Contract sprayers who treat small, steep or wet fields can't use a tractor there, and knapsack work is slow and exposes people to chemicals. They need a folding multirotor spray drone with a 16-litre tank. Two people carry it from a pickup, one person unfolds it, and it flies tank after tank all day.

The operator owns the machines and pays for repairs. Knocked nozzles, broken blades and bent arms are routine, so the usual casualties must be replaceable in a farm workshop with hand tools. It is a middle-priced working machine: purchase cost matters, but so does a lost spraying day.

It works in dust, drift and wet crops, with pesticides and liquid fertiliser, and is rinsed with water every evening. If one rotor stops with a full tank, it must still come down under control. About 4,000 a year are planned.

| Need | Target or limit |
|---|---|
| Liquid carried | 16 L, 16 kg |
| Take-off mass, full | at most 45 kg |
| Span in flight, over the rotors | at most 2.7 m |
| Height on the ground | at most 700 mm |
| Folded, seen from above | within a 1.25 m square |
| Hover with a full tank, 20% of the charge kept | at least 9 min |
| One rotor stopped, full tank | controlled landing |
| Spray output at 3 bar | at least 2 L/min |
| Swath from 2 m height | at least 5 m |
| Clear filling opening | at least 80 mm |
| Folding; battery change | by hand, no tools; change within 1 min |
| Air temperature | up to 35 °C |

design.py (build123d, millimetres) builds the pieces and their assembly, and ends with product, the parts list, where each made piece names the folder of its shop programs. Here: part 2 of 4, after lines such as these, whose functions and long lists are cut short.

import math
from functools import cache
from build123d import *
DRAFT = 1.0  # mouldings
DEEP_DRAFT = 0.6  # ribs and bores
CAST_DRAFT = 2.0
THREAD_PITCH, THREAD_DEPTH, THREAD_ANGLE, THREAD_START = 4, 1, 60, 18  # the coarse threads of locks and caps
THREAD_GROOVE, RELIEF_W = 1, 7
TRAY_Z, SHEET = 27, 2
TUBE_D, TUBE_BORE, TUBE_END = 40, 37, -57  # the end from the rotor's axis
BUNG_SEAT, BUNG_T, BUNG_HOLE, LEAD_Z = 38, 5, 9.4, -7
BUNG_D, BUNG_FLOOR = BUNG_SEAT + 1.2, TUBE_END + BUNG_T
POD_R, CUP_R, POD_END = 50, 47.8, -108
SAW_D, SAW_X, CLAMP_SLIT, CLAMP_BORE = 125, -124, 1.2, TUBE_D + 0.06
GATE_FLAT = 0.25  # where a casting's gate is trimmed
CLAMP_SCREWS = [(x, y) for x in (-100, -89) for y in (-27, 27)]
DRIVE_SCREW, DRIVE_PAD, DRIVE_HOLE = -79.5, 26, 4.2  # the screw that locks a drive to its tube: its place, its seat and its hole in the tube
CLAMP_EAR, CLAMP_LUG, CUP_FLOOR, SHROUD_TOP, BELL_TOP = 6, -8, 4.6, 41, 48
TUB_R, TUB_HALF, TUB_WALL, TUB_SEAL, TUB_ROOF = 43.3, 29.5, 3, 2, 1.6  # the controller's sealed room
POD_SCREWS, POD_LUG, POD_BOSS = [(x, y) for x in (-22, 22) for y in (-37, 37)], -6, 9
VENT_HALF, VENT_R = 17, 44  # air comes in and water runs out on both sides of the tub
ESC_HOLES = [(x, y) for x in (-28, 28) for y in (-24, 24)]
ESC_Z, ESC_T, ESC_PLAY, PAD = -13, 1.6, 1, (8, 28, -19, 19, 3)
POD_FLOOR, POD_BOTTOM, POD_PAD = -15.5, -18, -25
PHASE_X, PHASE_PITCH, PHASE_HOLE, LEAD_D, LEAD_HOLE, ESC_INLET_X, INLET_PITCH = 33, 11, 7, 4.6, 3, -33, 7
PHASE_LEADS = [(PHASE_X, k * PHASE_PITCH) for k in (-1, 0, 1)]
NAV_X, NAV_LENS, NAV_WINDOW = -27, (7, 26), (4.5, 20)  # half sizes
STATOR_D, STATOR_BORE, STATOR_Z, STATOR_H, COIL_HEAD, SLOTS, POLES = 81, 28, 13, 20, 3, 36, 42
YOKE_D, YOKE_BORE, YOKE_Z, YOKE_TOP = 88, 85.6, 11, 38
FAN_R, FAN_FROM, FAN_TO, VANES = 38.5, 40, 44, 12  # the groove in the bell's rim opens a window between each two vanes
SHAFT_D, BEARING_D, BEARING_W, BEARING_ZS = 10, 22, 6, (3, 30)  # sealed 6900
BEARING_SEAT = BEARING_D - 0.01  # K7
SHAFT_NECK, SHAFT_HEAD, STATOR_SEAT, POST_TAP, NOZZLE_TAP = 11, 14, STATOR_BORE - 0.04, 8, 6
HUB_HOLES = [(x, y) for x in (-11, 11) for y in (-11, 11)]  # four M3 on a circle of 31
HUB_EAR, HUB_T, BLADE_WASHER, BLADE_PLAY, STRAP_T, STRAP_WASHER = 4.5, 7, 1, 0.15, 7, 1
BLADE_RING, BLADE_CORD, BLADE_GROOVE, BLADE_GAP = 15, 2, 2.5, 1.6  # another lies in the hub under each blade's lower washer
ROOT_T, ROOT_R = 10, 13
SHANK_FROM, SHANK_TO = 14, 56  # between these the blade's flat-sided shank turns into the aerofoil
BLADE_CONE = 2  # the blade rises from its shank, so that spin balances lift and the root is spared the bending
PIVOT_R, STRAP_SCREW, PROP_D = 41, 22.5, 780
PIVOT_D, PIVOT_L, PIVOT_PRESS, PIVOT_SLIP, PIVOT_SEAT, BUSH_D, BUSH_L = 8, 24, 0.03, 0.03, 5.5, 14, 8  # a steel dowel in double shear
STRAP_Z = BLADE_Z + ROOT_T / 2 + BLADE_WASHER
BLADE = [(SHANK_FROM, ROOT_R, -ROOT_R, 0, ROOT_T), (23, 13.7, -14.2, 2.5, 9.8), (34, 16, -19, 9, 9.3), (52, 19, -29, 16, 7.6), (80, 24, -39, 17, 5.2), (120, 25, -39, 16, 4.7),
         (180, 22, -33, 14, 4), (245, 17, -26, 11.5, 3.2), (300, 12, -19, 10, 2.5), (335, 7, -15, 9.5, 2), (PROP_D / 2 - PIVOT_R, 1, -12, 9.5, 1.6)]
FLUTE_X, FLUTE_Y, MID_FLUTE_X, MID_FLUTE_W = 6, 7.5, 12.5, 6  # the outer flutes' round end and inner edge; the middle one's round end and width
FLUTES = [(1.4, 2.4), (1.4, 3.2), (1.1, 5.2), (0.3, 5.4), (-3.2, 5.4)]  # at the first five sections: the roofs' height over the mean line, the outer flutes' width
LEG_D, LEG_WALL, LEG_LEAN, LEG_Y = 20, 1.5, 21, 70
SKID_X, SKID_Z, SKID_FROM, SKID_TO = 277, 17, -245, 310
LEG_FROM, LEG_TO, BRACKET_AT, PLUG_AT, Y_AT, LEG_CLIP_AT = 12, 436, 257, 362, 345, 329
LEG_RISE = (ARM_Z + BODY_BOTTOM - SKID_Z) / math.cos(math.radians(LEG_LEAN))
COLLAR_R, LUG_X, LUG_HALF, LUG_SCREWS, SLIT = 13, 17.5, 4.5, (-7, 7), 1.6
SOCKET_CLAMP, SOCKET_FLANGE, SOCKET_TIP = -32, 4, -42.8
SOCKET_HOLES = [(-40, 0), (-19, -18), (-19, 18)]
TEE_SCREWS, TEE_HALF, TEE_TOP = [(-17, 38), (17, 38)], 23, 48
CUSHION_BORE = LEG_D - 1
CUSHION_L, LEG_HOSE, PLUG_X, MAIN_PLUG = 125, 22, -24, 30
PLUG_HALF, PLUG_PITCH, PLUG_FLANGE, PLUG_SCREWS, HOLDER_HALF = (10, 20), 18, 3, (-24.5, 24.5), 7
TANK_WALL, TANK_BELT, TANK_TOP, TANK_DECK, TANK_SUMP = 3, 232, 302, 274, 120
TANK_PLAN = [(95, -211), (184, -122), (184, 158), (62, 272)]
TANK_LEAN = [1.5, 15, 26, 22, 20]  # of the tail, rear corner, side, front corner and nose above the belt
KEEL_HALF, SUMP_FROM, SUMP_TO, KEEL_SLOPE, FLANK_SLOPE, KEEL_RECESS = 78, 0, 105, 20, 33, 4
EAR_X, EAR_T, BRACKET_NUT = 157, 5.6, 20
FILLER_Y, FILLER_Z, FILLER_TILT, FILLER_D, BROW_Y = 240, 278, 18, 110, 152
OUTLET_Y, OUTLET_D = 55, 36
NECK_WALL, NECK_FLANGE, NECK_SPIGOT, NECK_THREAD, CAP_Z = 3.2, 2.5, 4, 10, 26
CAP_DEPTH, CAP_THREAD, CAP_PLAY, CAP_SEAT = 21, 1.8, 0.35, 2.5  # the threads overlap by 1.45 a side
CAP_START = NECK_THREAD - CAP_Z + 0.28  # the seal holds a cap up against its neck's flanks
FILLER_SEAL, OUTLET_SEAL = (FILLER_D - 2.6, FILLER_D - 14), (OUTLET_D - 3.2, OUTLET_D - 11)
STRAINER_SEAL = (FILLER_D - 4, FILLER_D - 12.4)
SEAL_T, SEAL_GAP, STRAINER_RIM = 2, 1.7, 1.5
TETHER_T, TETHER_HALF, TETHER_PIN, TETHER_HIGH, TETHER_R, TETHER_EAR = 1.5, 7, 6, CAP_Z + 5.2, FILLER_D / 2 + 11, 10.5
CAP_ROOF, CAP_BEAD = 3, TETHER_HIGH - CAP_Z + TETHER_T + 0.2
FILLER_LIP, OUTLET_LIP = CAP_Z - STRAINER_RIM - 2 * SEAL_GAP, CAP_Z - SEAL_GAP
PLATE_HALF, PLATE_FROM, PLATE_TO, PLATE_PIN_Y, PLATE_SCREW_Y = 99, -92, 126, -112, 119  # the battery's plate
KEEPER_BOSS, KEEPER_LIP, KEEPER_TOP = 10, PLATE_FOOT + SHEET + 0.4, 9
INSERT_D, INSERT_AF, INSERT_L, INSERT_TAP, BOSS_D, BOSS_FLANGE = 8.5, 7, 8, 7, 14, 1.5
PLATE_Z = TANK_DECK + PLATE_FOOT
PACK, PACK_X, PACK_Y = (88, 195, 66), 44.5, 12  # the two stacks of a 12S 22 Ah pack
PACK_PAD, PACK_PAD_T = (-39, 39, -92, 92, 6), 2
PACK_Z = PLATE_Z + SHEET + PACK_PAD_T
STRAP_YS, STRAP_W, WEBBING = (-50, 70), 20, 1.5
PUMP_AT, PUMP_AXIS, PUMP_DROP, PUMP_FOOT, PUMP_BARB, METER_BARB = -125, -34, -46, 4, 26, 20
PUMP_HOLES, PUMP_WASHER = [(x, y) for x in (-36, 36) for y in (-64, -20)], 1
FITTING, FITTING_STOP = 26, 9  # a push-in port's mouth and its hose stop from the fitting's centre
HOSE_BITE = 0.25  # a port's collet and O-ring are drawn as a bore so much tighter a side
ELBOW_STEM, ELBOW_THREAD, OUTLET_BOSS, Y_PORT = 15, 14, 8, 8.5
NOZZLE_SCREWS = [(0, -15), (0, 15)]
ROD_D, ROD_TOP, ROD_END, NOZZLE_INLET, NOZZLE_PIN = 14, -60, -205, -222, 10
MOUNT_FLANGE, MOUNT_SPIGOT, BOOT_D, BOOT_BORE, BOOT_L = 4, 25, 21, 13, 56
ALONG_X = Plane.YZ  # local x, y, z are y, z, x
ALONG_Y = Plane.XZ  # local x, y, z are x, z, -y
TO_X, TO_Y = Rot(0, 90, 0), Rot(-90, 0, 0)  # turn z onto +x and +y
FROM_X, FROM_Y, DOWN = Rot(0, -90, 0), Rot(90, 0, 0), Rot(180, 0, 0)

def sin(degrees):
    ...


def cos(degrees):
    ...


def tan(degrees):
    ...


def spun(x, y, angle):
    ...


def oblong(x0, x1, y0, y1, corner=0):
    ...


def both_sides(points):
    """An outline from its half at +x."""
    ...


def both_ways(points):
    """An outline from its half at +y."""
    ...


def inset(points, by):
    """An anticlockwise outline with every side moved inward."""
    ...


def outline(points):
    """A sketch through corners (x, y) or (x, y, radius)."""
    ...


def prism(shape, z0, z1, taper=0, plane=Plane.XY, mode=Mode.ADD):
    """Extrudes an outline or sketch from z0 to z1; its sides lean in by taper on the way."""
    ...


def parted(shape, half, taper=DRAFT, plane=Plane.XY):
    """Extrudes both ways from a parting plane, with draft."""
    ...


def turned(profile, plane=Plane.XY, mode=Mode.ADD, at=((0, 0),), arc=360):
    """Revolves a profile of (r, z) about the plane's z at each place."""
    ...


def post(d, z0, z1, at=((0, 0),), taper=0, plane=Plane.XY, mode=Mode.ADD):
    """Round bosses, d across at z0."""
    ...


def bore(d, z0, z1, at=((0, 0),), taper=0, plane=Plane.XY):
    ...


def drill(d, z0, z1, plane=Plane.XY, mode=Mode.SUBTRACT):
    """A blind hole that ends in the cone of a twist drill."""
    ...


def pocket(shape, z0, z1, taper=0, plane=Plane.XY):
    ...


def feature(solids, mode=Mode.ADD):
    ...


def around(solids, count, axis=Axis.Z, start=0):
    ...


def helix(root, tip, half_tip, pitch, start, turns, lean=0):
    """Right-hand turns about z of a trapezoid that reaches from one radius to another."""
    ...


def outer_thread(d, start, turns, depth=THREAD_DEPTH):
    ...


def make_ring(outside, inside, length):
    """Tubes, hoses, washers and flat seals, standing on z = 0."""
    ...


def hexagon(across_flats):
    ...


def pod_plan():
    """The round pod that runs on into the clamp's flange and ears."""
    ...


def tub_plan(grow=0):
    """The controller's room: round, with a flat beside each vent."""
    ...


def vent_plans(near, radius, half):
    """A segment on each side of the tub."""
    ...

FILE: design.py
def make_motor_cup(stock=0):
    """Its floor is the tub's lid. With stock, the casting before its seats are bored and its holes tapped."""
    seat, lower, upper = BEARING_SEAT / 2 - stock, BEARING_ZS[0] + BEARING_W, BEARING_ZS[1]
    top, lean = upper + BEARING_W, 0.25 * bool(stock)
    with BuildPart() as cup:
        turned([(0, 0), (CUP_R, 0), (CUP_R - 0.8, SHROUD_TOP), (0, SHROUD_TOP)])
        pocket(oblong(CUP_R - GATE_FLAT, CUP_R + 1, -8, 8), 0, SHROUD_TOP, -DEEP_DRAFT)
        turned([(0, top), (STATOR_SEAT / 2 - 0.5 + 1.4 * stock, top), (STATOR_SEAT / 2 + stock - lean, top - 0.5), (STATOR_SEAT / 2 + stock + lean, STATOR_Z + stock), (15.6, STATOR_Z + stock),
                (16, CUP_FLOOR, 1.5), (44.5, CUP_FLOOR, 1.5), (45.5, SHROUD_TOP), (0, SHROUD_TOP)], mode=Mode.SUBTRACT)
        pocket(tub_plan(TUB_WALL), 0, TUB_ROOF, 5)  # takes the gasket and leaves it four fifths of its thickness
        turned([(0, TUB_ROOF), (seat + 0.5, TUB_ROOF), (seat + lean, TUB_ROOF + 0.5), (seat - lean, lower - stock), (9.9, lower - stock), (9.2, upper + stock), (seat - lean, upper + stock),
                (seat + lean, top - 0.5), (seat + 0.5, top), (0, top)], mode=Mode.SUBTRACT)  # seats for 6900 bearings
        post(7.5, TUB_ROOF, ESC_Z + ESC_T, ESC_HOLES, CAST_DRAFT)  # they carry only the board
        post(8.4, CUP_FLOOR - 1, POD_BOSS, POD_SCREWS, 3)
        for plan in vent_plans(TUB_HALF + TUB_WALL + 2, VENT_R, VENT_HALF):
            pocket(plan, 0, CUP_FLOOR + 2, -3)
        bore(PHASE_HOLE, TUB_ROOF, CUP_FLOOR, PHASE_LEADS, -CAST_DRAFT)  # for the phase leads' grommets
        if not stock:
            bore(3, ESC_Z, ESC_Z + ESC_T + POST_TAP, ESC_HOLES)
            bore(4, 0, POD_BOSS + 1.5, POD_SCREWS)
    return cup.part


def clamp_core():
    """The cast socket for the tube, with its lead-in, the bung's seat and the lead's way into the tub."""
    radius, floor = TUBE_D / 2, BUNG_FLOOR - 0.5
    with BuildPart() as core:
        turned([(0, POD_END), (radius + 0.8, POD_END), (radius - 0.4, POD_END + 2), (radius - 1.7, floor), (radius - 4.5, floor), (radius - 5.3, -38), (0, -38)], ALONG_X)
        pocket([(floor, -1.6), (-37, -2.2), (-37, 20), (floor, 20)], -20, 20, plane=ALONG_Y)
    return core.part


def make_drive_base(machined=True):
    """The controller's tub between two air inlets, with a pilot for the motor, and the slit socket that clamps the tube."""
    with BuildPart() as base:
        for z in (CLAMP_EAR, CLAMP_LUG):
            prism(pod_plan(), 0, z, CAST_DRAFT)
        for side in (1, -1):
            web = [(-62, side * 20), (-62, side * 23.6), (-43.6, side * 24.6), (-46.4, side * 20)]
            pocket(web, CLAMP_EAR, 1.5, CAST_DRAFT)
            pocket(web, CLAMP_LUG, -1.5, CAST_DRAFT)
        turned([(0, 0), (POD_R, 0), (POD_R + POD_BOTTOM * tan(CAST_DRAFT), POD_BOTTOM, 2), (0, POD_BOTTOM)])
        turned([(0, POD_END), (TUBE_D / 2 + 3, POD_END), (TUBE_D / 2 + 3, -46), (TUBE_D / 2 - 3, -34), (0, -34)], ALONG_X)
        turned([(0, 24), (CUP_R + 0.9, 24), (CUP_R + 0.08, 0), (0, 0)], mode=Mode.SUBTRACT)
        tub = prism(tub_plan(), 0, POD_FLOOR, CAST_DRAFT, mode=Mode.PRIVATE)
        add(tub.fillet(1.5, tub.edges().group_by(Axis.Z)[0]), mode=Mode.SUBTRACT)
        for plan in vent_plans(TUB_HALF + TUB_WALL - 0.4, CUP_R - 0.4, POD_SCREWS[-1][0] + 4.6):
            pocket(plan, POD_BOTTOM, POD_LUG, CAST_DRAFT)  # the motor's four screws stand in these, outside the gasket
        for plan in vent_plans(TUB_HALF + TUB_WALL + 0.6, VENT_R + 1, VENT_HALF + 0.4):
            pocket(plan, POD_LUG, 0, 3)
        post(10, 18, DRIVE_PAD, [(DRIVE_SCREW, 0)], CAST_DRAFT)  # seat and thread for the locking screw
        add(clamp_core(), mode=Mode.SUBTRACT)
        for z in (CLAMP_EAR, POD_BOTTOM):
            pocket(oblong(POD_R - GATE_FLAT, POD_R + 1, -8, 8), 0, z, -DEEP_DRAFT)
        for x in (-93, -66):
            pocket(oblong(x - 3.5, x + 3.5, -10, 10, 3), 14, 24, -4)
        bore(2.5, 17, DRIVE_PAD, [(DRIVE_SCREW, 0)], -CAST_DRAFT)
        turned([(0, CLAMP_EAR), (2, CLAMP_EAR), (1.8, 0), (1.25, 0), (1.5, CLAMP_LUG), (0, CLAMP_LUG)], mode=Mode.SUBTRACT, at=CLAMP_SCREWS)  # cored under the drills' sizes
        for x, reach in ((-16, 29), (18, 29), (25, 29), (32, 27), (39, 18)):
            prism(oblong(x - 1.2, x + 1.2, -reach, reach, 1), POD_BOTTOM, POD_BOTTOM - 4, 4)  # cooling fins
        prism(oblong(-1.5, 1.5, -15, 15), POD_BOTTOM, POD_PAD, 3)
        post(9, POD_BOTTOM, POD_PAD, NOZZLE_SCREWS, 3)
        turned([(7, POD_BOTTOM), (10.4, POD_BOTTOM), (10, POD_PAD), (7.6, POD_PAD)])
        pocket(nav_plan(NAV_WINDOW), POD_FLOOR, POD_BOTTOM, 3, Plane((NAV_X, 0, 0)))
        if machined:
            bore(CLAMP_BORE, POD_END, TUBE_END, plane=ALONG_X)
            bore(BUNG_SEAT, TUBE_END, BUNG_FLOOR, plane=ALONG_X)
            bore(SAW_D, -CLAMP_SLIT / 2, CLAMP_SLIT / 2, [(SAW_X, 0)])
            bore(4.5, 0, CLAMP_EAR, CLAMP_SCREWS)
            bore(4, 0, CLAMP_LUG, CLAMP_SCREWS)
            bore(4, 17, DRIVE_PAD, [(DRIVE_SCREW, 0)])
            bore(4.5, POD_LUG, 0, POD_SCREWS)
            bore(3, POD_PAD, POD_PAD + NOZZLE_TAP, NOZZLE_SCREWS)
    return base.part


def make_pod_gasket():
    with BuildPart() as gasket:
        prism(tub_plan(TUB_WALL - 0.3), 0, TUB_SEAL)
        pocket(tub_plan(-0.5), 0, TUB_SEAL)
    return gasket.part


def make_controller_board():
    with BuildPart() as board:
        prism(tub_plan(-ESC_PLAY), 0, ESC_T)
        bore(3.2, 0, ESC_T, ESC_HOLES)
        bore(LEAD_HOLE, 0, ESC_T, [(ESC_INLET_X, -INLET_PITCH), (ESC_INLET_X, INLET_PITCH), *PHASE_LEADS])
    return board.part


def make_thermal_pad():
    with BuildPart() as pad:  # gap filler of 6 W/m K, squeezed to 2.5 under the bridge
        prism(oblong(*PAD), 0, 3)
    return pad.part


def nav_plan(half, less=0):
    x, y = half
    return oblong(less - x, x - less, less - y, y - less, 3.5 - less)


def make_nav_lens():
    """A bar across the drive base, bedded in sealant; z = 0 bears on the base."""
    with BuildPart() as lens:
        prism(nav_plan(NAV_LENS), 0, -10, 3)
        fillet(lens.edges().group_by(Axis.Z)[0], 2)
        prism(nav_plan(NAV_WINDOW, 0.2), 0, 2, DRAFT)
        pocket(nav_plan(NAV_WINDOW, 1.3), 2, -8, DRAFT)
        for side in (1, -1):
            pocket(oblong(-3, 3, side * (NAV_WINDOW[1] + 0.8), side * (NAV_LENS[1] - 2.6), 1), 0, -8, DRAFT)
    return lens.part


BELL_NOSE, BELL_BOSS, BELL_R, BELL_SPIGOT = BEARING_ZS[1] + BEARING_W, 41.5, 46.5, YOKE_BORE / 2 - 0.03
BELL_HOLLOW = [(6.8, BELL_NOSE), (9, BELL_BOSS, 2), (20, BELL_BOSS, 2), (25, 45.5, 3), (39.4, 45.5, 1.5), (40.8, YOKE_TOP - 3)]
BELL_SKIRT = [(BELL_SPIGOT - 0.4, YOKE_TOP - 3), (BELL_SPIGOT, YOKE_TOP - 2.6), (BELL_SPIGOT, YOKE_TOP), (YOKE_D / 2, YOKE_TOP), (YOKE_D / 2, FAN_TO), (BELL_R, FAN_TO)]
BELL_RIM = [(BELL_R, BELL_TOP - 1.5), (BELL_R - 4.5, BELL_TOP)]
SHAFT_PRESS, SHAFT_TAP = 0.04, 10
SHAFT_FOOT = BEARING_ZS[0] - 0.1  # end float: the retaining screw can't load the bearings
SHAFT = [(SHAFT_D / 2 - 0.4, SHAFT_FOOT), (SHAFT_D / 2, SHAFT_FOOT + 0.4), (SHAFT_D / 2, BELL_NOSE + 0.2), ((SHAFT_NECK + SHAFT_PRESS) / 2, BELL_NOSE + 1.4),
         ((SHAFT_NECK + SHAFT_PRESS) / 2, BELL_TOP), (SHAFT_HEAD / 2, BELL_TOP), (SHAFT_HEAD / 2, BELL_TOP + 1.6), (SHAFT_HEAD / 2 - 0.4, BELL_TOP + 2)]


def fan_vanes():
    """They fling the air that has passed the winding out through the rim, and carry the skirt."""
    return around([prism(oblong(25, 41, -1.3, 1.3, 1.2), STATOR_Z + STATOR_H + COIL_HEAD + 1, 46, -5, mode=Mode.PRIVATE)], VANES)


def make_bell():
    with BuildPart() as bell:
        turned([(SHAFT_NECK / 2, BELL_NOSE), *BELL_HOLLOW, *BELL_SKIRT, *BELL_RIM, (SHAFT_NECK / 2 + 0.4, BELL_TOP), (SHAFT_NECK / 2, BELL_TOP - 0.4)])
        add(fan_vanes())
        turned(oblong(FAN_R, BELL_R, FAN_FROM, FAN_TO), mode=Mode.SUBTRACT)
        bore(3, BELL_BOSS - 1, BELL_TOP, HUB_HOLES)
    return bell.part


def make_rotor_shaft():
    foot = SHAFT[0][1]
    with BuildPart() as shaft:
        turned([(0, foot), *SHAFT, (0, SHAFT[-1][1])])
        bore(4, foot, foot + SHAFT_TAP)
    return shaft.part


def make_stator():
    tip = STATOR_D / 2
    tooth = [(25, -1.3), (tip - 1.6, -1.3), (tip - 0.1, -2.8), (tip - 0.1, 2.8), (tip - 1.6, 1.3), (25, 1.3)]
    with BuildPart() as stator:
        prism([spun(x, y, 360 * k / SLOTS) for k in range(SLOTS) for x, y in tooth], STATOR_Z, STATOR_Z + STATOR_H)
        bore(STATOR_BORE, STATOR_Z, STATOR_Z + STATOR_H)
        bore(6, STATOR_Z, STATOR_Z + STATOR_H, [spun(19, 0, 30 * k) for k in range(12)])
    return stator.part


def make_winding():
    """Thirty-six coils, joined by their links underneath."""
    low, high = STATOR_Z - COIL_HEAD, STATOR_Z + STATOR_H + COIL_HEAD
    with BuildPart() as coil:
        prism(both_ways([(38.5, 3.2), (26, 2.15)]), low, high)
        pocket(oblong(20, 40, -1.3, 1.3), STATOR_Z, STATOR_Z + STATOR_H)
    with BuildPart() as winding:
        turned([(27, low + 0.5), (36, low + 0.5), (36, low + 1.5), (27, low + 1.5)])
        add(around([coil.part], SLOTS))
    return winding.part


def make_magnet_ring():
    with BuildPart() as ring:
        turned([(YOKE_BORE / 2, YOKE_Z), (YOKE_D / 2, YOKE_Z), (YOKE_D / 2, YOKE_TOP), (YOKE_BORE / 2 + 0.4, YOKE_TOP), (YOKE_BORE / 2, YOKE_TOP - 0.4)])
        add(around([prism(oblong(STATOR_D / 2 + 0.4, YOKE_BORE / 2 + 0.3, -2.5, 2.5), STATOR_Z, STATOR_Z + STATOR_H, mode=Mode.PRIVATE)], POLES))
    return ring.part


PIVOTS, STRAP_SCREWS = [(-PIVOT_R, 0), (PIVOT_R, 0)], [(-STRAP_SCREW, 0), (STRAP_SCREW, 0)]
RING_R, RING_FLOOR = (BLADE_RING + BLADE_CORD) / 2, HUB_T + BLADE_PLAY - BLADE_GAP


def make_prop_hub(stock=0):
    """z = 0 lies on the bell. With stock, the casting before its posts and blade seats are faced and its holes cut."""
    top = STRAP_Z - BELL_TOP
    quarter = [(PIVOT_R + 12, 12, 9.6), (30, 12, 8), (21, 9, 3), (16, 16.5, 4), (7, 16.5, 4), (3, 12.5, 3)]
    with BuildPart() as hub:
        prism(both_ways(both_sides(quarter)), 0, HUB_T, 3)
        for way in (1, -1):
            pocket(both_sides([(15.5, way * 7.8, 2), (23, way * 20)]), HUB_EAR, HUB_T, -3)
        post(9.5, HUB_T, top + stock, STRAP_SCREWS, CAST_DRAFT)
        prism(oblong(-STRAP_SCREW, STRAP_SCREW, -1.8, 1.8), HUB_T, top - 1, CAST_DRAFT)
        prism(oblong(-14, 14, -2.2, 2.2, 2), HUB_T, top + 1, CAST_DRAFT)  # the rib rises into the strap's hollow
        if stock:
            post(21, HUB_T, HUB_T + stock, PIVOTS, 10)
        for radius, places in ((2, STRAP_SCREWS), (PIVOT_D / 2 - 0.3, PIVOTS)):
            turned([(0, 0), (radius, 0), (radius - 0.3, HUB_T), (radius, top + 1), (0, top + 1)], mode=Mode.SUBTRACT, at=places)
        bore(SHAFT_HEAD + 0.3, 0, 2.2, taper=3)  # pilot on the shaft's head
        if not stock:
            turned(oblong(RING_R - BLADE_GROOVE / 2, RING_R + BLADE_GROOVE / 2, RING_FLOOR, HUB_T), mode=Mode.SUBTRACT, at=PIVOTS)
            bore(PIVOT_D - PIVOT_PRESS, 0, HUB_T, PIVOTS)
            bore(3.4, 0, HUB_EAR, HUB_HOLES)
            bore(5, 0, top, STRAP_SCREWS)
    return hub.part


def make_prop_strap(stock=0):
    """Ties the two pivots' upper ends together, so that the blades pull against each other."""
    with BuildPart() as strap:
        prism(both_ways(both_sides([(PIVOT_R + 13, 13, 12.5), (31, 13, 10), (17, 8, 10)])), 0, 4, 4)
        prism(oblong(-PIVOT_R - 9, PIVOT_R + 9, -7.4, 7.4, 7.2), 4, STRAP_T, 12)
        bore(PIVOT_D - 0.8, 0, PIVOT_SEAT - 0.5, PIVOTS, 3)
        pocket(oblong(-16, 16, -4.5, 4.5, 3), 0, 3.5, 6)
        bore(4.6, 0, STRAP_T, STRAP_SCREWS, 3)
        if not stock:
            bore(PIVOT_D + PIVOT_SLIP, 0, PIVOT_SEAT, PIVOTS)
            bore(5.5, 0, STRAP_T, STRAP_SCREWS)
    return strap.part


def make_friction_ring(inside, cord):
    with BuildPart() as ring:
        Torus((inside + cord) / 2, cord / 2)
    return ring.part


def camber(row, share):
    """The point (y, z) of a blade section's mean line at that share of its chord."""
    x, lead, trail, pitch, _ = row
    y = lead + share * (trail - lead)
    return y, max(x - SHANK_FROM, 0) * tan(BLADE_CONE) + y * tan(pitch) + 0.16 * min(pitch / 10, 1) * (lead - trail) * share * (1 - share)


def finer(rows):
    """A table with a smoothly interpolated row between each two."""
    before, after = (tuple(2 * a - b for a, b in zip(end, inner)) for end, inner in (rows[:2], rows[:-3:-1]))
    long = [before, *rows, after]
    middles = [tuple((9 * (b + c) - a - d) / 16 for a, b, c, d in zip(*long[k:k + 4])) for k in range(len(rows) - 1)]
    return [row for pair in zip(rows, middles) for row in pair] + rows[-1:]


def blade_section(row, hand):
    """Four curves: nose, back, tail and face. The shank is a flat bar with crowned sides, which give it its draft."""
    stations = [k / 6 for k in range(7)]  # from the nose to the tail
    blunt = 0.55  # half of the trailing edge
    shank = (1 + cos(180 * min((row[0] - SHANK_FROM) / (SHANK_TO - SHANK_FROM), 1))) / 2
    back, face = [], []
    for station in stations[1:]:
        y, z = camber(row, min(station ** 2, 1 - shank * stations[1] ** 2))
        aerofoil = 1.3 * station * (1 - station ** 2) * (row[4] - 0.6 * blunt) + blunt * station ** 3
        half = shank * row[4] / 2 + (1 - shank) * aerofoil
        back.append(Vector(row[0], hand * y, z + half))
        face.append(Vector(row[0], hand * y, z - half))
    nose, tail = (Vector(row[0], hand * y, z) for y, z in (camber(row, 0), camber(row, 1)))
    return Wire([Edge.make_spline(points, parameters=stations[:len(points)]) for points in ([face[0], nose, back[0]], back, [back[-1], tail, face[-1]], face[::-1])])


def mean_line(row, y):
    return camber(row, (row[1] - y) / (row[1] - row[2]))[1]


def flute_section(y, width, roof):
    """Corners (y, z) of a drafted flute with a rounded roof."""
    half, mouth, corner = width / 2, width / 2 + ROOT_T * tan(DRAFT), 1
    return [(y - mouth, roof - ROOT_T), (y + mouth, roof - ROOT_T), (y + half, roof, corner), (y - half, roof, corner)]


def fluted_rows(start):
    """Each fluted section of the blade with its flutes' roof and width; the first is moved in along the straight shank to start."""
    return [(row, *flute) for row, flute in zip([(start, *BLADE[0][1:]), *BLADE[1:]], FLUTES)]


def blade_flute(side, hand):
    """Side is 1 toward the nose, 0 in the middle and -1 toward the tail. It follows the blade's twist and runs out through the underside."""
    sections = []
    for row, roof, width in fluted_rows(FLUTE_X if side else MID_FLUTE_X):
        y = side * (FLUTE_Y + width / 2)
        sections.append(ALONG_X.offset(row[0]) * outline(flute_section(hand * y, width if side else MID_FLUTE_W, mean_line(row, y) + roof)).face())
    middle = sections[0].center()
    end = Solid.revolve(sections[0].split(Plane(middle, z_dir=(0, 1, 0))), 180, Axis(middle, (0, 0, 1)))
    return [end, Solid.make_loft([section.outer_wire() for section in sections], ruled=True)]


def make_blade(hand):
    """Along +x from its pivot; hand is 1 where it turns anticlockwise."""
    half, edge = ROOT_T / 2, blade_section(BLADE[0], 1).vertices().sort_by(Axis.Y)[-1].Y
    with BuildPart() as blade:
        with BuildSketch(ALONG_X) as flank:
            with BuildLine():
                Polyline((edge, half), (0, half), (0, -half), (edge, -half))
                Spline((edge, -half), (ROOT_R, 0), (edge, half))
            make_face()
        revolve(axis=Axis.Z, revolution_arc=180)
        extrude([flank.sketch.face(), flank.sketch.face().rotate(Axis.Z, 180)], SHANK_FROM, dir=(1, 0, 0))
        add(Solid.make_loft([blade_section(row, hand) for row in finer(BLADE)]))
        bore(BUSH_D - 0.08, -half, half)  # for the bush
        for side in (1, 0, -1):
            add(blade_flute(side, hand), mode=Mode.SUBTRACT)
    return blade.part


def make_blade_ccw():
    return make_blade(1)


def make_blade_cw():
    return make_blade(-1)


# ---------------------------------------------------------------- landing gear

LEANING = Rot(0, -LEG_LEAN, 0)  # z up a leg on the right side
SOCKET_STOP = LEG_TO - LEG_RISE - SOCKET_CLAMP
BRACKET_X, BRACKET_Z = SKID_X - BRACKET_AT * sin(LEG_LEAN), SKID_Z + BRACKET_AT * cos(LEG_LEAN)
BRACKET_BOSS = (EAR_X - BRACKET_X, TANK_BELT + EAR_T / 2 - BRACKET_Z)


def make_leg():
    return make_ring(LEG_D, LEG_D - 2 * LEG_WALL, LEG_TO - LEG_FROM)


def make_skid():
    return make_ring(LEG_D, LEG_D - 2 * LEG_WALL, SKID_TO - SKID_FROM)


def make_skid_cushion():
    return make_ring(2 * SKID_Z, CUSHION_BORE, CUSHION_L)


def make_skid_plug():
    """z = 0 bears on the skid's end."""
    stem = LEG_D / 2 - LEG_WALL
    with BuildPart() as plug:
        turned([(0, 3), (14.9, 3, 1.8), (15, 0), (stem + 0.5, 0), (stem + 0.35, -10), (stem - 0.5, -12), (stem - 2.4, -12), (stem - 2.7, 0), (0, 0)])
    return plug.part

def leg_core(low, high, slit=True):
    """What a mould's slide forms in a collar along z: the bore, short of its drilled size, and the slit."""
    radius = LEG_D / 2
    with BuildPart() as core:
        turned([(0, low), (radius + 0.6, low), (radius - 0.15, low + 1), (radius - 0.15 - (high - low) * tan(DEEP_DRAFT), high), (0, high)])
        if slit:
            prism(oblong(0, LUG_X + 7, -SLIT / 2 - 0.4, SLIT / 2 + 0.4), low, min(high, 20), DEEP_DRAFT)
    return core.part


def tee_cores():
    with BuildPart() as along_leg:
        add(FROM_Y * leg_core(-TEE_TOP, -LEG_FROM - 0.5, slit=False))
        post(LEG_D - 2 * LEG_WALL, -LEG_FROM - 1, 0, taper=DRAFT, plane=ALONG_Y)
        prism(oblong(-TEE_HALF - 1, TEE_HALF + 1, -SLIT / 2 - 0.3, SLIT / 2 + 0.3), -TEE_TOP, 0, DEEP_DRAFT, ALONG_Y)
    return [TO_X * leg_core(-TEE_HALF, TEE_HALF, slit=False), along_leg.part]


def make_skid_tee(drilled=True):
    """The skid lies along x and the leg along y; the slit runs down into the skid's bore, so two screws grip both tubes."""
    with BuildPart() as tee:
        turned([(0, -TEE_HALF), (COLLAR_R, -TEE_HALF, 1), (COLLAR_R, TEE_HALF, 1), (0, TEE_HALF)], ALONG_X)
        turned([(0, 0), (COLLAR_R - 0.3, 0), (COLLAR_R - 0.3, 4 - TEE_TOP), (COLLAR_R + 0.6, 3 - TEE_TOP), (COLLAR_R + 0.6, -TEE_TOP), (0, -TEE_TOP)], ALONG_Y)
        parted(oblong(-22, 22, 32, 44, 5), LUG_HALF)
        add(tee_cores(), mode=Mode.SUBTRACT)
        if drilled:
            bore(LEG_D, -TEE_HALF, TEE_HALF, plane=ALONG_X)
            drill(LEG_D, -TEE_TOP, -LEG_FROM, ALONG_Y)
            bore(3.4, -LUG_HALF, LUG_HALF, TEE_SCREWS)
    return tee.part


def leg_collar(plane, low, high):
    """A collar along the plane's z with a lug on its +x side."""
    turned([(0, low), (COLLAR_R, low, 0.8), (COLLAR_R, high, 0.8), (0, high)], plane)
    parted(oblong(8, LUG_X + 5, LUG_SCREWS[0] - 5.5, LUG_SCREWS[1] + 5.5, 4), LUG_HALF, plane=Plane(plane.location * ALONG_Y.location))


def leg_bore(plane, low, high, drilled):
    """The collar's bore, its slit and the holes of the screws that draw it shut."""
    feature(plane.location * leg_core(low, high), Mode.SUBTRACT)
    if drilled:
        drill(LEG_D, low, high, plane)
        bore(3.4, -LUG_HALF, LUG_HALF, [(LUG_X, z) for z in LUG_SCREWS], plane=Plane(plane.location * ALONG_Y.location))


def make_leg_socket(drilled=True):
    """z = 0 lies against the body, where the leg's axis meets it."""
    axis = Plane(LEANING * Pos(0, 0, SOCKET_CLAMP))
    with BuildPart() as flange:
        parted(oblong(-50, 20, 0.1 - SOCKET_FLANGE, 2), 26, DEEP_DRAFT, ALONG_Y)
        prism(both_ways([(14, 12, 8), (-14, 25, 7), (-25, 23, 6), (-46, 5, 4)]), 0, -SOCKET_FLANGE, mode=Mode.INTERSECT)
    with BuildPart() as socket:
        leg_collar(axis, -16, 45)
        pocket(oblong(-40, 40, -30, 30), 0, 40)
        add(flange.part)
        pocket(oblong(-60, SOCKET_TIP, -10, 10), 0, 30, plane=Plane(LEANING))
        post(7, 0, -SOCKET_FLANGE, SOCKET_HOLES)
        parted([(-33, -2), (0, -2), (8, -38)], 1.6, plane=ALONG_Y)  # gusset
        leg_bore(axis, -16, SOCKET_STOP, drilled)
        bore(17, SOCKET_STOP, SOCKET_STOP + 20, taper=-DRAFT, plane=axis)
        if drilled:
            bore(3.4, 0, -SOCKET_FLANGE, SOCKET_HOLES)
    return socket.part


def make_tank_bracket(drilled=True):
    """The origin lies on the leg's axis; the tank hangs under the boss."""
    x, foot = BRACKET_BOSS
    with BuildPart() as bracket:
        leg_collar(Plane(LEANING), -16, 16)
        post(15.5, foot, foot + BRACKET_NUT + 5, [(x, 0)])
        parted([(x, foot + 1), (0, -17), (-6, 11), (x, foot + BRACKET_NUT + 4)], 2.2, plane=ALONG_Y)
        parted([(x, foot + 0.5), (-1, -17.2), (-1, -14), (x, foot + 3.7)], 6, plane=ALONG_Y)
        leg_bore(Plane(LEANING), -16, 16, drilled)
        bore(LEG_D + 1.2, -16, -22, taper=-DRAFT, plane=Plane(LEANING))
        for way in (1, -1):
            pocket(oblong(x - 5.05, x + 5.05, foot + BRACKET_NUT, foot + BRACKET_NUT + 12), 0, way * 9, -DEEP_DRAFT, ALONG_Y)  # holds the nut
            pocket(oblong(x - 3.6, x + 4.4, foot + 4, foot + BRACKET_NUT - 4, 1), way * 9, way * 1.5, DRAFT, ALONG_Y)
        if drilled:
            bore(6.6, foot, foot + BRACKET_NUT, [(x, 0)])
    return bracket.part


def plug_plan(grow=0):
    x, y = PLUG_HALF
    return oblong(-x - grow, x + grow, -y - grow, y + grow, 4 + grow)


def make_plug_holder(drilled=True):
    """z runs up the leg; the frame stands on the -x side."""
    with BuildPart() as holder:
        leg_collar(Plane.XY, -20, 20)
        parted([(x + PLUG_X, z, r) for x, z, r in plug_plan(3)], HOLDER_HALF, plane=ALONG_Y)
        for way in (1, -1):
            post(8, 0, way * HOLDER_HALF, [(PLUG_X, z) for z in PLUG_SCREWS], DRAFT, ALONG_Y)
        leg_bore(Plane.XY, -20, 20, drilled)
        for way in (1, -1):
            pocket([(x + PLUG_X, z, r) for x, z, r in plug_plan(0.1)], 0, way * 8, -DEEP_DRAFT, ALONG_Y)
            bore(2.3, 0, way * HOLDER_HALF, [(PLUG_X, z) for z in PLUG_SCREWS], plane=ALONG_Y)
    return holder.part


# ---------------------------------------------------------------- tank and battery

KEEL = Pos(0, SUMP_FROM, TANK_SUMP) * Rot(-KEEL_SLOPE, 0, 0)
PUMP_FRAME = KEEL * Pos(0, PUMP_AT, 0)
EARS = [(side * EAR_X, end * LEG_Y) for side in (1, -1) for end in (-1, 1)]
FILLER = Pos(0, FILLER_Y, FILLER_Z) * Rot(-FILLER_TILT, 0, 0)
OUTLET = Pos(0, OUTLET_Y, TANK_SUMP) * DOWN


def sunk(x, y, z, slope, way):
    """An upright insert's place in a sloping face, its whole head under the surface."""
    return Pos(x, y, z - way * (INSERT_D / 2 + 0.25) * tan(slope)) * (Location() if way > 0 else DOWN)


# Inserts in blind pockets that leave the wall whole, z out of it: the plate's thumb screw and keeper, then spare ones for radars and other pumps.
# They all stand along the mould's pull
TANK_INSERTS = [Pos(0, PLATE_PIN_Y, TANK_DECK), Pos(0, PLATE_SCREW_Y, TANK_DECK), *[Pos(x, y, TANK_TOP) for x in (-130, 130) for y in (-36, 120)],
                *[sunk(x, BROW_Y + 16, TANK_TOP - 16 * tan(FILLER_TILT), FILLER_TILT, 1) for x in (-55, 55)],
                *[sunk(x, y, TANK_SUMP - y * tan(KEEL_SLOPE), KEEL_SLOPE, -1) for x in (-40, 40) for y in (-102, -60)],
                *[sunk(x, -20, TANK_SUMP + 20 * tan(KEEL_SLOPE) + KEEL_RECESS / cos(KEEL_SLOPE), KEEL_SLOPE, -1) for x in (-17, 17)], *[sunk(x, 16, TANK_SUMP, 0, -1) for x in (-17, 17)],
                *[sunk(x, y, TANK_SUMP + (abs(x) - KEEL_HALF) * tan(FLANK_SLOPE), FLANK_SLOPE, -1) for x in (-160, -115, 115, 160) for y in (-22, 22)]]
# Inserts across the pull, for the pump and the rear radar, lie in closed bosses that are spin-welded into the wall
TANK_BOSSES = [*[PUMP_FRAME * Pos(x, y) * DOWN for x, y in PUMP_HOLES],
               *[Pos(0, TANK_PLAN[0][1], TANK_BELT) * Rot(90 - math.copysign(TANK_LEAN[0], z), 0, 0) * Pos(x, z) for x in (-38, 38) for z in (-18, 28)]]


def rounded(solid, radius):
    return solid.fillet(radius, solid.edges())


def tank_hull(wall):
    """The faceted hull, cut from a block plane by plane."""
    corners = [(-TANK_PLAN[0][0], TANK_PLAN[0][1]), *TANK_PLAN, (-TANK_PLAN[-1][0], TANK_PLAN[-1][1])]
    facets = [((0, 0, TANK_TOP), (0, 0, 1)), ((0, BROW_Y, TANK_TOP), (0, sin(FILLER_TILT), cos(FILLER_TILT))), ((0, 0, TANK_SUMP), (0, 0, -1)),
              ((0, SUMP_FROM, TANK_SUMP), (0, -sin(KEEL_SLOPE), -cos(KEEL_SLOPE))), ((0, SUMP_TO, TANK_SUMP), (0, sin(28), -cos(28))),
              ((KEEL_HALF, 0, TANK_SUMP), (sin(FLANK_SLOPE), 0, -cos(FLANK_SLOPE)))]
    for a, b, lean in zip(corners, corners[1:], TANK_LEAN):
        out = Vector(b[1] - a[1], a[0] - b[0]).normalized()
        facets += [((*a, TANK_BELT), (out.X * cos(angle), out.Y * cos(angle), sin(angle))) for angle in (lean, -min(lean, 6))]
    with BuildPart() as hull:
        Box(900, 900, 900)
        for (x, y, z), (nx, ny, nz) in facets:
            for side in (1, -1) if abs(nx) > 0.01 else (1,):
                split(bisect_by=Plane((side * x, y, z), z_dir=(side * nx, ny, nz)).offset(-wall), keep=Keep.BOTTOM)
        fillet(hull.edges(), 9 - wall)
    return hull.part


def tank_dent(shape, floor, to, taper, radius, wall, plane=Plane.XY):
    """A rounded recess with its floor at one level, larger by the wall for the room inside."""
    way = math.copysign(1, to - floor)
    return rounded(prism(inset(shape, -wall * tan(45 - taper / 2)), floor - way * wall, to, -taper, plane, Mode.PRIVATE), radius + wall)


@cache
def tank_form(wall=0):
    """The tank's outside or, with a wall, its room; the openings are still shut."""
    with BuildPart() as form:
        add(tank_hull(wall))
        dents = [tank_dent(oblong(-PLATE_HALF - 6, PLATE_HALF + 6, -300, PLATE_TO + 12), TANK_DECK, 330, 20, 5, wall),  # battery bay
                 tank_dent(oblong(-20, 20, -300, -50), 9, -30, 25, 4, wall, Plane(KEEL)),  # keel groove
                 tank_dent(oblong(-30, 30, -34, -10), KEEL_RECESS, -30, 35, 3, wall, Plane(KEEL))]
        sided = [tank_dent(oblong(80, 260, -300, -133), TANK_DECK + 2, 330, 50, 5, wall),  # the rails' rear slope
                 tank_dent(oblong(80, 220, -16, 20), TANK_TOP - 12, 330, 20, 4, wall),  # strap notch
                 tank_dent(oblong(38, 50, -180, 90), TANK_DECK - 4, 300, 25, 3, wall),  # deck beads
                 tank_dent([(150, -205), (190, -166), (160, -135), (120, -174)], TANK_BELT + 7, 330, 4, 3, wall)]  # corner panel
        for _, y in EARS[:2]:
            for way in (1, -1):
                sided.append(tank_dent(oblong(EAR_X - 15, 240, y - 19, y + 19), TANK_BELT + way * EAR_T / 2, TANK_BELT + way * 100, 4, 3, wall))
        for dent in dents + [[dent, dent.mirror(Plane.YZ)] for dent in sided]:
            add(dent, mode=Mode.SUBTRACT)
            if not wall:
                fillet(form.edges(Select.NEW), 2)
        step = tank_dent([(84, 150), (160, 150), (160, 320), (68, 320), (68, 254), (84, 238)], -TANK_PLAN[0][1] - 5, 230, 40, 3, wall, ALONG_Y)  # leaves the tail's raised panel
        add([step, step.mirror(Plane.YZ)], mode=Mode.SUBTRACT)
        weld = both_ways([(EAR_X + 26, 22.4, 0), (EAR_X + 21.4, 19.1, 0), (EAR_X - 15.3, 19.1, 4)])  # the two skins join at each ear
        for x, y in EARS if wall else ():
            pocket([(math.copysign(u, x), y + v, corner) for u, v, corner in weld], TANK_BELT - 3, TANK_BELT + 3)
        drum = turned([(0, TANK_BELT - 6 + wall), (77 - wall, TANK_BELT - 6 + wall), (74 - wall, TANK_TOP + 10), (0, TANK_TOP + 10)], Plane((0, FILLER_Y, 0), (0, -1, 0), (0, 0, 1)), Mode.PRIVATE)
        drum = drum.split(Plane(FILLER).offset(-wall), Keep.BOTTOM)
        add(drum.fillet(6 - wall, drum.edges().filter_by(GeomType.LINE, reverse=True)))
        fillet(form.edges(Select.NEW), 2 + wall)
        skin = turned([(0, -INSERT_L - wall), (INSERT_D / 2 - 0.03 + wall, -INSERT_L - wall, 3 + wall), (INSERT_D / 2 - 0.03 + wall, 7), (0, 7)], mode=Mode.PRIVATE)
        add([place * skin for place in TANK_INSERTS], mode=Mode.SUBTRACT)
    return form.part


def neck_root(d):
    return d / 2 - CAP_THREAD


def neck_hole(d):
    return d - 6


def make_tank():
    with BuildPart() as tank:
        add(tank_form())
        add(tank_form(TANK_WALL), mode=Mode.SUBTRACT)
        bore(6.6, TANK_BELT - 5, TANK_BELT + 5, EARS)
        openings = [(neck_hole(FILLER_D), FILLER), (neck_hole(OUTLET_D), OUTLET), *[(BOSS_D, place) for place in TANK_BOSSES]]
        add([post(d, 1, -TANK_WALL - 1, plane=Plane(place), mode=Mode.PRIVATE) for d, place in openings], mode=Mode.SUBTRACT)
    return tank.part


def make_insert_boss():
    """z = 0 is the tank's outside; flange and shank are fused to the wall."""
    end = BOSS_FLANGE - INSERT_L - 2
    with BuildPart() as boss:
        turned([(0, end), (BOSS_D / 2 - 0.1, end, 1), (BOSS_D / 2, 0), (BOSS_D / 2 + 2, 0), (BOSS_D / 2 + 1.95, BOSS_FLANGE), (0, BOSS_FLANGE)])
        add(Pos(0, 0, BOSS_FLANGE) * make_tank_insert(tapped=False), mode=Mode.SUBTRACT)
    return boss.part


def make_neck(d, lip):
    """z = 0 is the tank's outside; the spigot centres it in its hole, and the flange is fused to the wall."""
    root, hole = neck_root(d), neck_hole(d) / 2
    with BuildPart() as neck:
        turned([(root - NECK_WALL, lip), (root - NECK_WALL - 0.3, -NECK_SPIGOT), (hole - 0.5, -NECK_SPIGOT), (hole, 1 - NECK_SPIGOT), (hole, 0), (root + 6, 0), (root + 6, NECK_FLANGE),
                (root, NECK_FLANGE, 1), (root, lip)])
        add(outer_thread(d, NECK_THREAD, 2, CAP_THREAD))
    return neck.part


def make_outlet_neck():
    return make_neck(OUTLET_D, OUTLET_LIP)


def make_filler_neck(drilled=True):
    """Two ears in front hold the tether's screw."""
    with BuildPart() as neck:
        add(make_neck(FILLER_D, FILLER_LIP))
        prism(oblong(-TETHER_EAR, TETHER_EAR, FILLER_D / 2, TETHER_R + 3.5), 0, NECK_FLANGE - 0.5)
        for side in (1, -1):
            ear = [(TETHER_R - 3.5, 0), (TETHER_R + 3.5, 0), (TETHER_R + 3.3, TETHER_PIN + 3.4, 3), (TETHER_R - 3.3, TETHER_PIN + 3.4, 3)]
            prism(ear, side * (TETHER_HALF + 0.3), side * TETHER_EAR, plane=ALONG_X)
        if drilled:
            bore(3.2, -TETHER_EAR, TETHER_EAR, [(TETHER_R, TETHER_PIN)], plane=ALONG_X)
    return neck.part


def cap_sizes(d):
    """A cap's minor, major and run-out diameters."""
    return 2 * (neck_root(d) + CAP_PLAY), d + 2 * CAP_PLAY, d + 2 * CAP_PLAY + 0.3


def cap_bore(d, threaded):
    """Below the face that bears on the seal. The thread is too deep to strip from a core and is cut on the lathe"""
    minor, major, relief = cap_sizes(d)
    turned([(0, 0), (minor / 2 - 0.4, 0), (minor / 2 - 0.15, 2 - CAP_DEPTH), (major / 2 + 0.2, -CAP_DEPTH), (0, -CAP_DEPTH)], mode=Mode.SUBTRACT)
    if threaded:
        bore(minor, 0, -CAP_DEPTH)
        bore(relief, -CAP_SEAT, -CAP_SEAT - RELIEF_W)
        add(helix(minor / 2 - 0.2, major / 2, THREAD_GROOVE / 2, THREAD_PITCH, CAP_START - 2 * THREAD_PITCH, 4), mode=Mode.SUBTRACT)


def make_filler_cap(threaded=True):
    """z = 0 is the face that bears on the seal."""
    radius, wall, eye = FILLER_D / 2, CAP_ROOF, CAP_BEAD
    with BuildPart() as cap:
        turned([(0, -CAP_DEPTH), (radius + 2.5, -CAP_DEPTH), (radius + 2.2, wall + 2, 1.5), (radius - 1, wall + 2), (radius - 2, wall), (0, wall)])
        add(around([prism(both_ways([(radius + 4.6, 8, 2), (radius + 1, 8)]), -CAP_DEPTH, wall, 1.5, mode=Mode.PRIVATE)], 12))  # grip lobes
        add(around([prism(oblong(radius - 4, radius + 1, -5.5, 5.5, 1), -CAP_DEPTH, 0, DRAFT, mode=Mode.PRIVATE)], 12), mode=Mode.SUBTRACT)  # the wall is hollow behind the lobes
        cap_bore(FILLER_D, threaded)
        add(around([prism([(12, -1.5), (radius - 1, -3), (radius - 1, 3), (12, 1.5)], wall, wall + 1.5, 10, mode=Mode.PRIVATE)], 3, start=30))
        turned([(0, wall), (15.7, wall), (15.6, wall + 2), (14.5, wall + 2), (14.5, eye), (15.5, eye), (15.4, eye + 1), (14.3, eye + 2), (0, eye + 2)])  # the bead keeps the tether's eye
        bore(24, 0, eye - 0.5, taper=3)
        bore(1.5, 0, eye + 2)  # breather
    return cap.part


def make_cap_tether():
    """A rubber strap from the screw in the neck's ears to an eye in which the cap turns."""
    near, far, top = TETHER_R - TETHER_T / 2, TETHER_R + TETHER_T / 2, TETHER_HIGH + TETHER_T
    with BuildPart() as tether:
        post(38, TETHER_HIGH, top, taper=DRAFT)
        prism([(far, TETHER_PIN), (far, top, 4 + TETHER_T), (16, top), (16, TETHER_HIGH), (near, TETHER_HIGH, 4), (near, TETHER_PIN)], -TETHER_HALF, TETHER_HALF, plane=ALONG_X)
        post(7, -TETHER_HALF, TETHER_HALF, [(TETHER_R, TETHER_PIN)], plane=ALONG_X)
        bore(3.1, -TETHER_HALF, TETHER_HALF, [(TETHER_R, TETHER_PIN)], plane=ALONG_X)
        bore(29.3, TETHER_HIGH, top)
    return tether.part


def make_strainer():
    """A slotted basket for leaves and lumps that hangs by its rim on the filler neck."""
    rim = neck_root(FILLER_D)
    top = rim - NECK_WALL - 0.8
    with BuildPart() as basket:
        turned([(0, -50), (top - 5, -50, 3), (top, 0), (rim, 0), (rim, STRAINER_RIM), (top - 1.4, STRAINER_RIM), (top - 6.4, -48.5, 1.5), (0, -48.5)])
        add(around([prism(oblong(14, 36, -0.8, 0.8), -51, -48, mode=Mode.PRIVATE)], 24), mode=Mode.SUBTRACT)
    return basket.part


def make_outlet_cap(threaded=True):
    """z = 0 is the face that bears on the seal."""
    radius = OUTLET_D / 2
    with BuildPart() as cap:
        turned([(0, -CAP_DEPTH), (radius + 2.5, -CAP_DEPTH), (radius + 2.2, CAP_ROOF, 1.5), (9.3, CAP_ROOF), (9.1, OUTLET_BOSS), (0, OUTLET_BOSS)])
        add(around([prism(oblong(radius + 1, radius + 4.5, -1.6, 1.6, 1), -CAP_DEPTH, 0.5, DRAFT, mode=Mode.PRIVATE)], 10))
        cap_bore(OUTLET_D, threaded)
        bore(9.8, 0, OUTLET_BOSS, taper=-DEEP_DRAFT)
        if threaded:
            bore(12, 0, OUTLET_BOSS)  # M12 for the push-in elbow
    return cap.part


def make_filler_seal():
    return make_ring(*FILLER_SEAL, SEAL_T)


def make_strainer_seal():
    return make_ring(*STRAINER_SEAL, SEAL_T)


def make_outlet_seal():
    return make_ring(*OUTLET_SEAL, SEAL_T)


def make_battery_plate():
    """With the thumb screw out, it slides aft on its feet with the battery strapped on."""
    rows = (STRAP_YS[0], sum(STRAP_YS) / 2, STRAP_YS[1])
    strap_x, boss = PACK_X + PACK[0] / 2 + WEBBING / 2, KEEPER_BOSS / 2 + 0.3
    fork = [(boss + 8, PLATE_TO, 3), (boss, PLATE_SCREW_Y + 1.5, 2), (boss, PLATE_SCREW_Y - boss, 4)]  # open in front, round the keeper's boss
    with BuildPart() as plate:
        prism(both_sides([(22, PLATE_PIN_Y - 38, 8), (42, PLATE_FROM, 8), (PLATE_HALF, PLATE_FROM, 8), (PLATE_HALF, PLATE_TO - 12, 4), (84, PLATE_TO - 12, 3), (80, PLATE_TO, 3),
                          *fork]), 0, SHEET)
        with BuildSketch():
            with Locations([(side * x, y) for side in (1, -1) for x in (strap_x, strap_x - 12, strap_x - 24) for y in rows] + [(0, y) for y in rows]):
                SlotOverall(STRAP_W + 6, 4, rotation=90)
            for side in (1, -1):
                with Locations([(side * 34, y) for y in range(STRAP_YS[0] - 4, STRAP_YS[1] + 5, 16)]):
                    SlotOverall(44, 4, rotation=-side * 30)
            with Locations((0, PLATE_PIN_Y)):
                Circle(2.25)
            with Locations((0, PLATE_PIN_Y - 20)):
                SlotOverall(24, 16)  # finger hole
        extrude(amount=SHEET, mode=Mode.SUBTRACT)
    return plate.part


KEEPER_RIB = PLATE_TO - PLATE_SCREW_Y + 0.5
KEEPER_THROAT = [(-8, 0), (KEEPER_RIB + 0.1, 0), (KEEPER_RIB, KEEPER_LIP), (-3.5, KEEPER_LIP), (-8, KEEPER_LIP + 2.4)]


def make_plate_keeper():
    """z = 0 stands on the deck. The screw draws its boss and front rib down; the plate slides under its lip."""
    with BuildPart() as keeper:
        prism(oblong(-48, 48, -7.5, KEEPER_RIB + 3, 2), 0, KEEPER_TOP, DRAFT)
        pocket(KEEPER_THROAT, -50, 50, plane=ALONG_X)
        post(KEEPER_BOSS, KEEPER_TOP - 1, 0, taper=DRAFT)
        bore(4.3, 0, KEEPER_TOP, taper=-DEEP_DRAFT)
    return keeper.part


def make_battery_pack():
    """Two stacks of six cells in one wrap, with one lead and a balance socket at the rear."""
    width, length, height = PACK
    with BuildPart() as pack:
        with Locations((-PACK_X, 0), (PACK_X, 0)):
            Box(width, length, height, align=(Align.CENTER, Align.CENTER, Align.MIN))
        fillet(pack.edges(), 4)
        prism(oblong(-5, 5, 6 - length / 2, length / 2 - 6), 5, height - 5)
        for x in (-PACK_X, PACK_X):
            for way in (1, -1):
                pocket(oblong(x + 8 - width / 2, x + width / 2 - 8, 9, height - 9, 6), way * length / 2, way * (length / 2 - 1), plane=ALONG_Y)
        pocket(oblong(PACK_X - 18, PACK_X + 18, 40, 46), length / 2, length / 2 - 8, plane=ALONG_Y)
    return pack.part


def make_battery_pad():
    with BuildPart() as pad:
        prism(oblong(*PACK_PAD), 0, PACK_PAD_T)
    return pad.part


def make_battery_strap():
    half, top = PACK_X + PACK[0] / 2, PACK_Z - PLATE_Z + PACK[2]
    with BuildPart() as strap:
        prism(both_sides([(half + WEBBING, -WEBBING, 1.5), (half + WEBBING, top + WEBBING, 4 + WEBBING)]), -STRAP_W / 2, STRAP_W / 2, plane=ALONG_Y)
        pocket(both_sides([(half, 0), (half, top, 4)]), -STRAP_W, STRAP_W, plane=ALONG_Y)
        prism(oblong(-60, -40, -STRAP_W / 2 - 2, STRAP_W / 2 + 2, 2), top + 0.5, top + 4)  # buckle
    return strap.part


# ---------------------------------------------------------------- spray gear

def make_nozzle_mount():
    """z = 0 lies under the drive base."""
    with BuildPart() as mount:
        prism(both_ways([(12, 4, 9), (4.5, 20.5, 4), (-4.5, 20.5, 4), (-12, 4, 9)]), 0, -MOUNT_FLANGE, DRAFT)
        post(ROD_D + 0.4, -MOUNT_FLANGE, -MOUNT_SPIGOT, taper=DEEP_DRAFT)
        chamfer(mount.edges().sort_by(Axis.Z)[0], 0.8)
        bore(9, 0, -MOUNT_SPIGOT, taper=DRAFT)
        bore(3.4, 0, -MOUNT_FLANGE, NOZZLE_SCREWS)
    return mount.part


def make_nozzle_boot():
    """Joins the rod to its mount, and bends when the nozzle is knocked."""
    return make_ring(BOOT_D, BOOT_BORE, BOOT_L)


def make_nozzle_rod():
    with BuildPart() as rod:
        add(make_ring(ROD_D, ROD_D - 2, ROD_TOP - ROD_END))
        bore(2, -ROD_D, ROD_D, [(0, NOZZLE_PIN)], plane=ALONG_X)
    return rod.part


def make_nozzle_body():
    """z = 0 is the rod's end; the anti-drip valve points inboard, the hose inlet to +y."""
    inlet = NOZZLE_INLET - ROD_END
    with BuildPart() as nozzle:
        turned([(0, 20), (10, 20, 1), (10, -2), (7.5, -4), (7.5, -8), (10, -10), (10, -38), (0, -38)])
        turned([(0, 0), (8, 0), (8, -16), (13, -16), (13, -30, 2), (7, -30), (7, -36, 2), (0, -36)], ALONG_X, at=[(0, -23)])
        add([Pos(0, 0, -23) * rib for rib in around([prism(oblong(12, 14.5, -1.5, 1.5), -17, -28, plane=ALONG_X, mode=Mode.PRIVATE)], 8, Axis.X)])
        post(12, 0, -20, [(0, inlet)], plane=ALONG_Y)
        bore(ROD_D + 0.15, 0, 20)
        bore(2, -11, 11, [(0, NOZZLE_PIN)], plane=ALONG_X)
        turned([(0, 0), (2, 0), (2, -10), (3 - HOSE_BITE, -10), (3 - HOSE_BITE, -20), (0, -20)], ALONG_Y, Mode.SUBTRACT, [(0, inlet)])
        bore(5, inlet + 3, -38)
    return nozzle.part


def make_nozzle_cap():
    with BuildPart() as cap:
        turned([(0.6, -20), (4, -20, 2), (5, -13), (11, -12, 2), (12.5, 0), (2.5, 0), (2.5, -16), (0.6, -18)])
        add(around([prism(oblong(10, 17, -1.5, 1.5, 1), 0, -11, mode=Mode.PRIVATE)], 2))
    return cap.part


def push_port(place, hose, reach=FITTING):
    """One port of a push-in fitting along the place's z."""
    radius = hose / 2
    turned([(0, 0), (radius + 2.5, 0), (radius + 2.5, 8), (radius + 4, 10), (radius + 4, reach - 4), (radius + 1.5, reach - 4), (radius + 1.5, reach - 2), (radius + 4, reach - 2),
            (radius + 4, reach), (0, reach)], Plane(place))


def make_fitting(ports):
    """A push-in fitting with ports (place, hose)."""
    with BuildPart() as fitting:
        size = max(hose for _, hose in ports) + 6
        prism(oblong(-size / 2, size / 2, -size / 2, size / 2, 3), -size / 2, size / 2)
        for place, hose in ports:
            push_port(place, hose)
        pocket(oblong(-4.2, 4.2, -4.2, 4.2), -4.2, 4.2)
        for place, hose in ports:
            turned([(0, 0), (hose / 3, 0), (hose / 3, FITTING_STOP), (hose / 2 - HOSE_BITE, FITTING_STOP), (hose / 2 - HOSE_BITE, FITTING), (0, FITTING)], Plane(place), Mode.SUBTRACT)
    return fitting.part


def make_outlet_elbow():
    """Its threaded stem points up into the outlet cap."""
    with BuildPart() as elbow:
        add(make_fitting([(FROM_X, 12)]))
        prism(hexagon(16), 9, ELBOW_STEM)
        post(12, ELBOW_STEM, ELBOW_STEM + ELBOW_THREAD)
        bore(8, 0, ELBOW_STEM + ELBOW_THREAD)
    return elbow.part


def make_suction_filter():
    """Stands in the sump, screwed on the elbow's stem; it comes out with the cap."""
    with BuildPart() as cage:
        turned([(6, 0), (11, 0), (11, 50, 2), (0, 50), (0, 48), (9.5, 48), (9.5, 5), (6, 5)])
        add(around([prism(oblong(5, 12, -5.5, 5.5), z, z + 19, mode=Mode.PRIVATE) for z in (6, 27)], 4), mode=Mode.SUBTRACT)  # the mesh in its windows isn't drawn
    return cage.part


def make_y_fitting():
    """One port down, two up."""
    with BuildPart() as fitting:
        prism(oblong(-7, 7, -Y_PORT - 7, Y_PORT + 7, 6), -5, 5)
        ports = [DOWN, Pos(0, -Y_PORT), Pos(0, Y_PORT)]
        for place in ports:
            push_port(place, 8)
        pocket(oblong(-2.6, 2.6, -Y_PORT - 2.6, Y_PORT + 2.6), -2.5, 2.5)
        for place in ports:
            turned([(0, 0), (2.5, 0), (2.5, FITTING_STOP), (4 - HOSE_BITE, FITTING_STOP), (4 - HOSE_BITE, FITTING), (0, FITTING)], Plane(place), Mode.SUBTRACT)
    return fitting.part
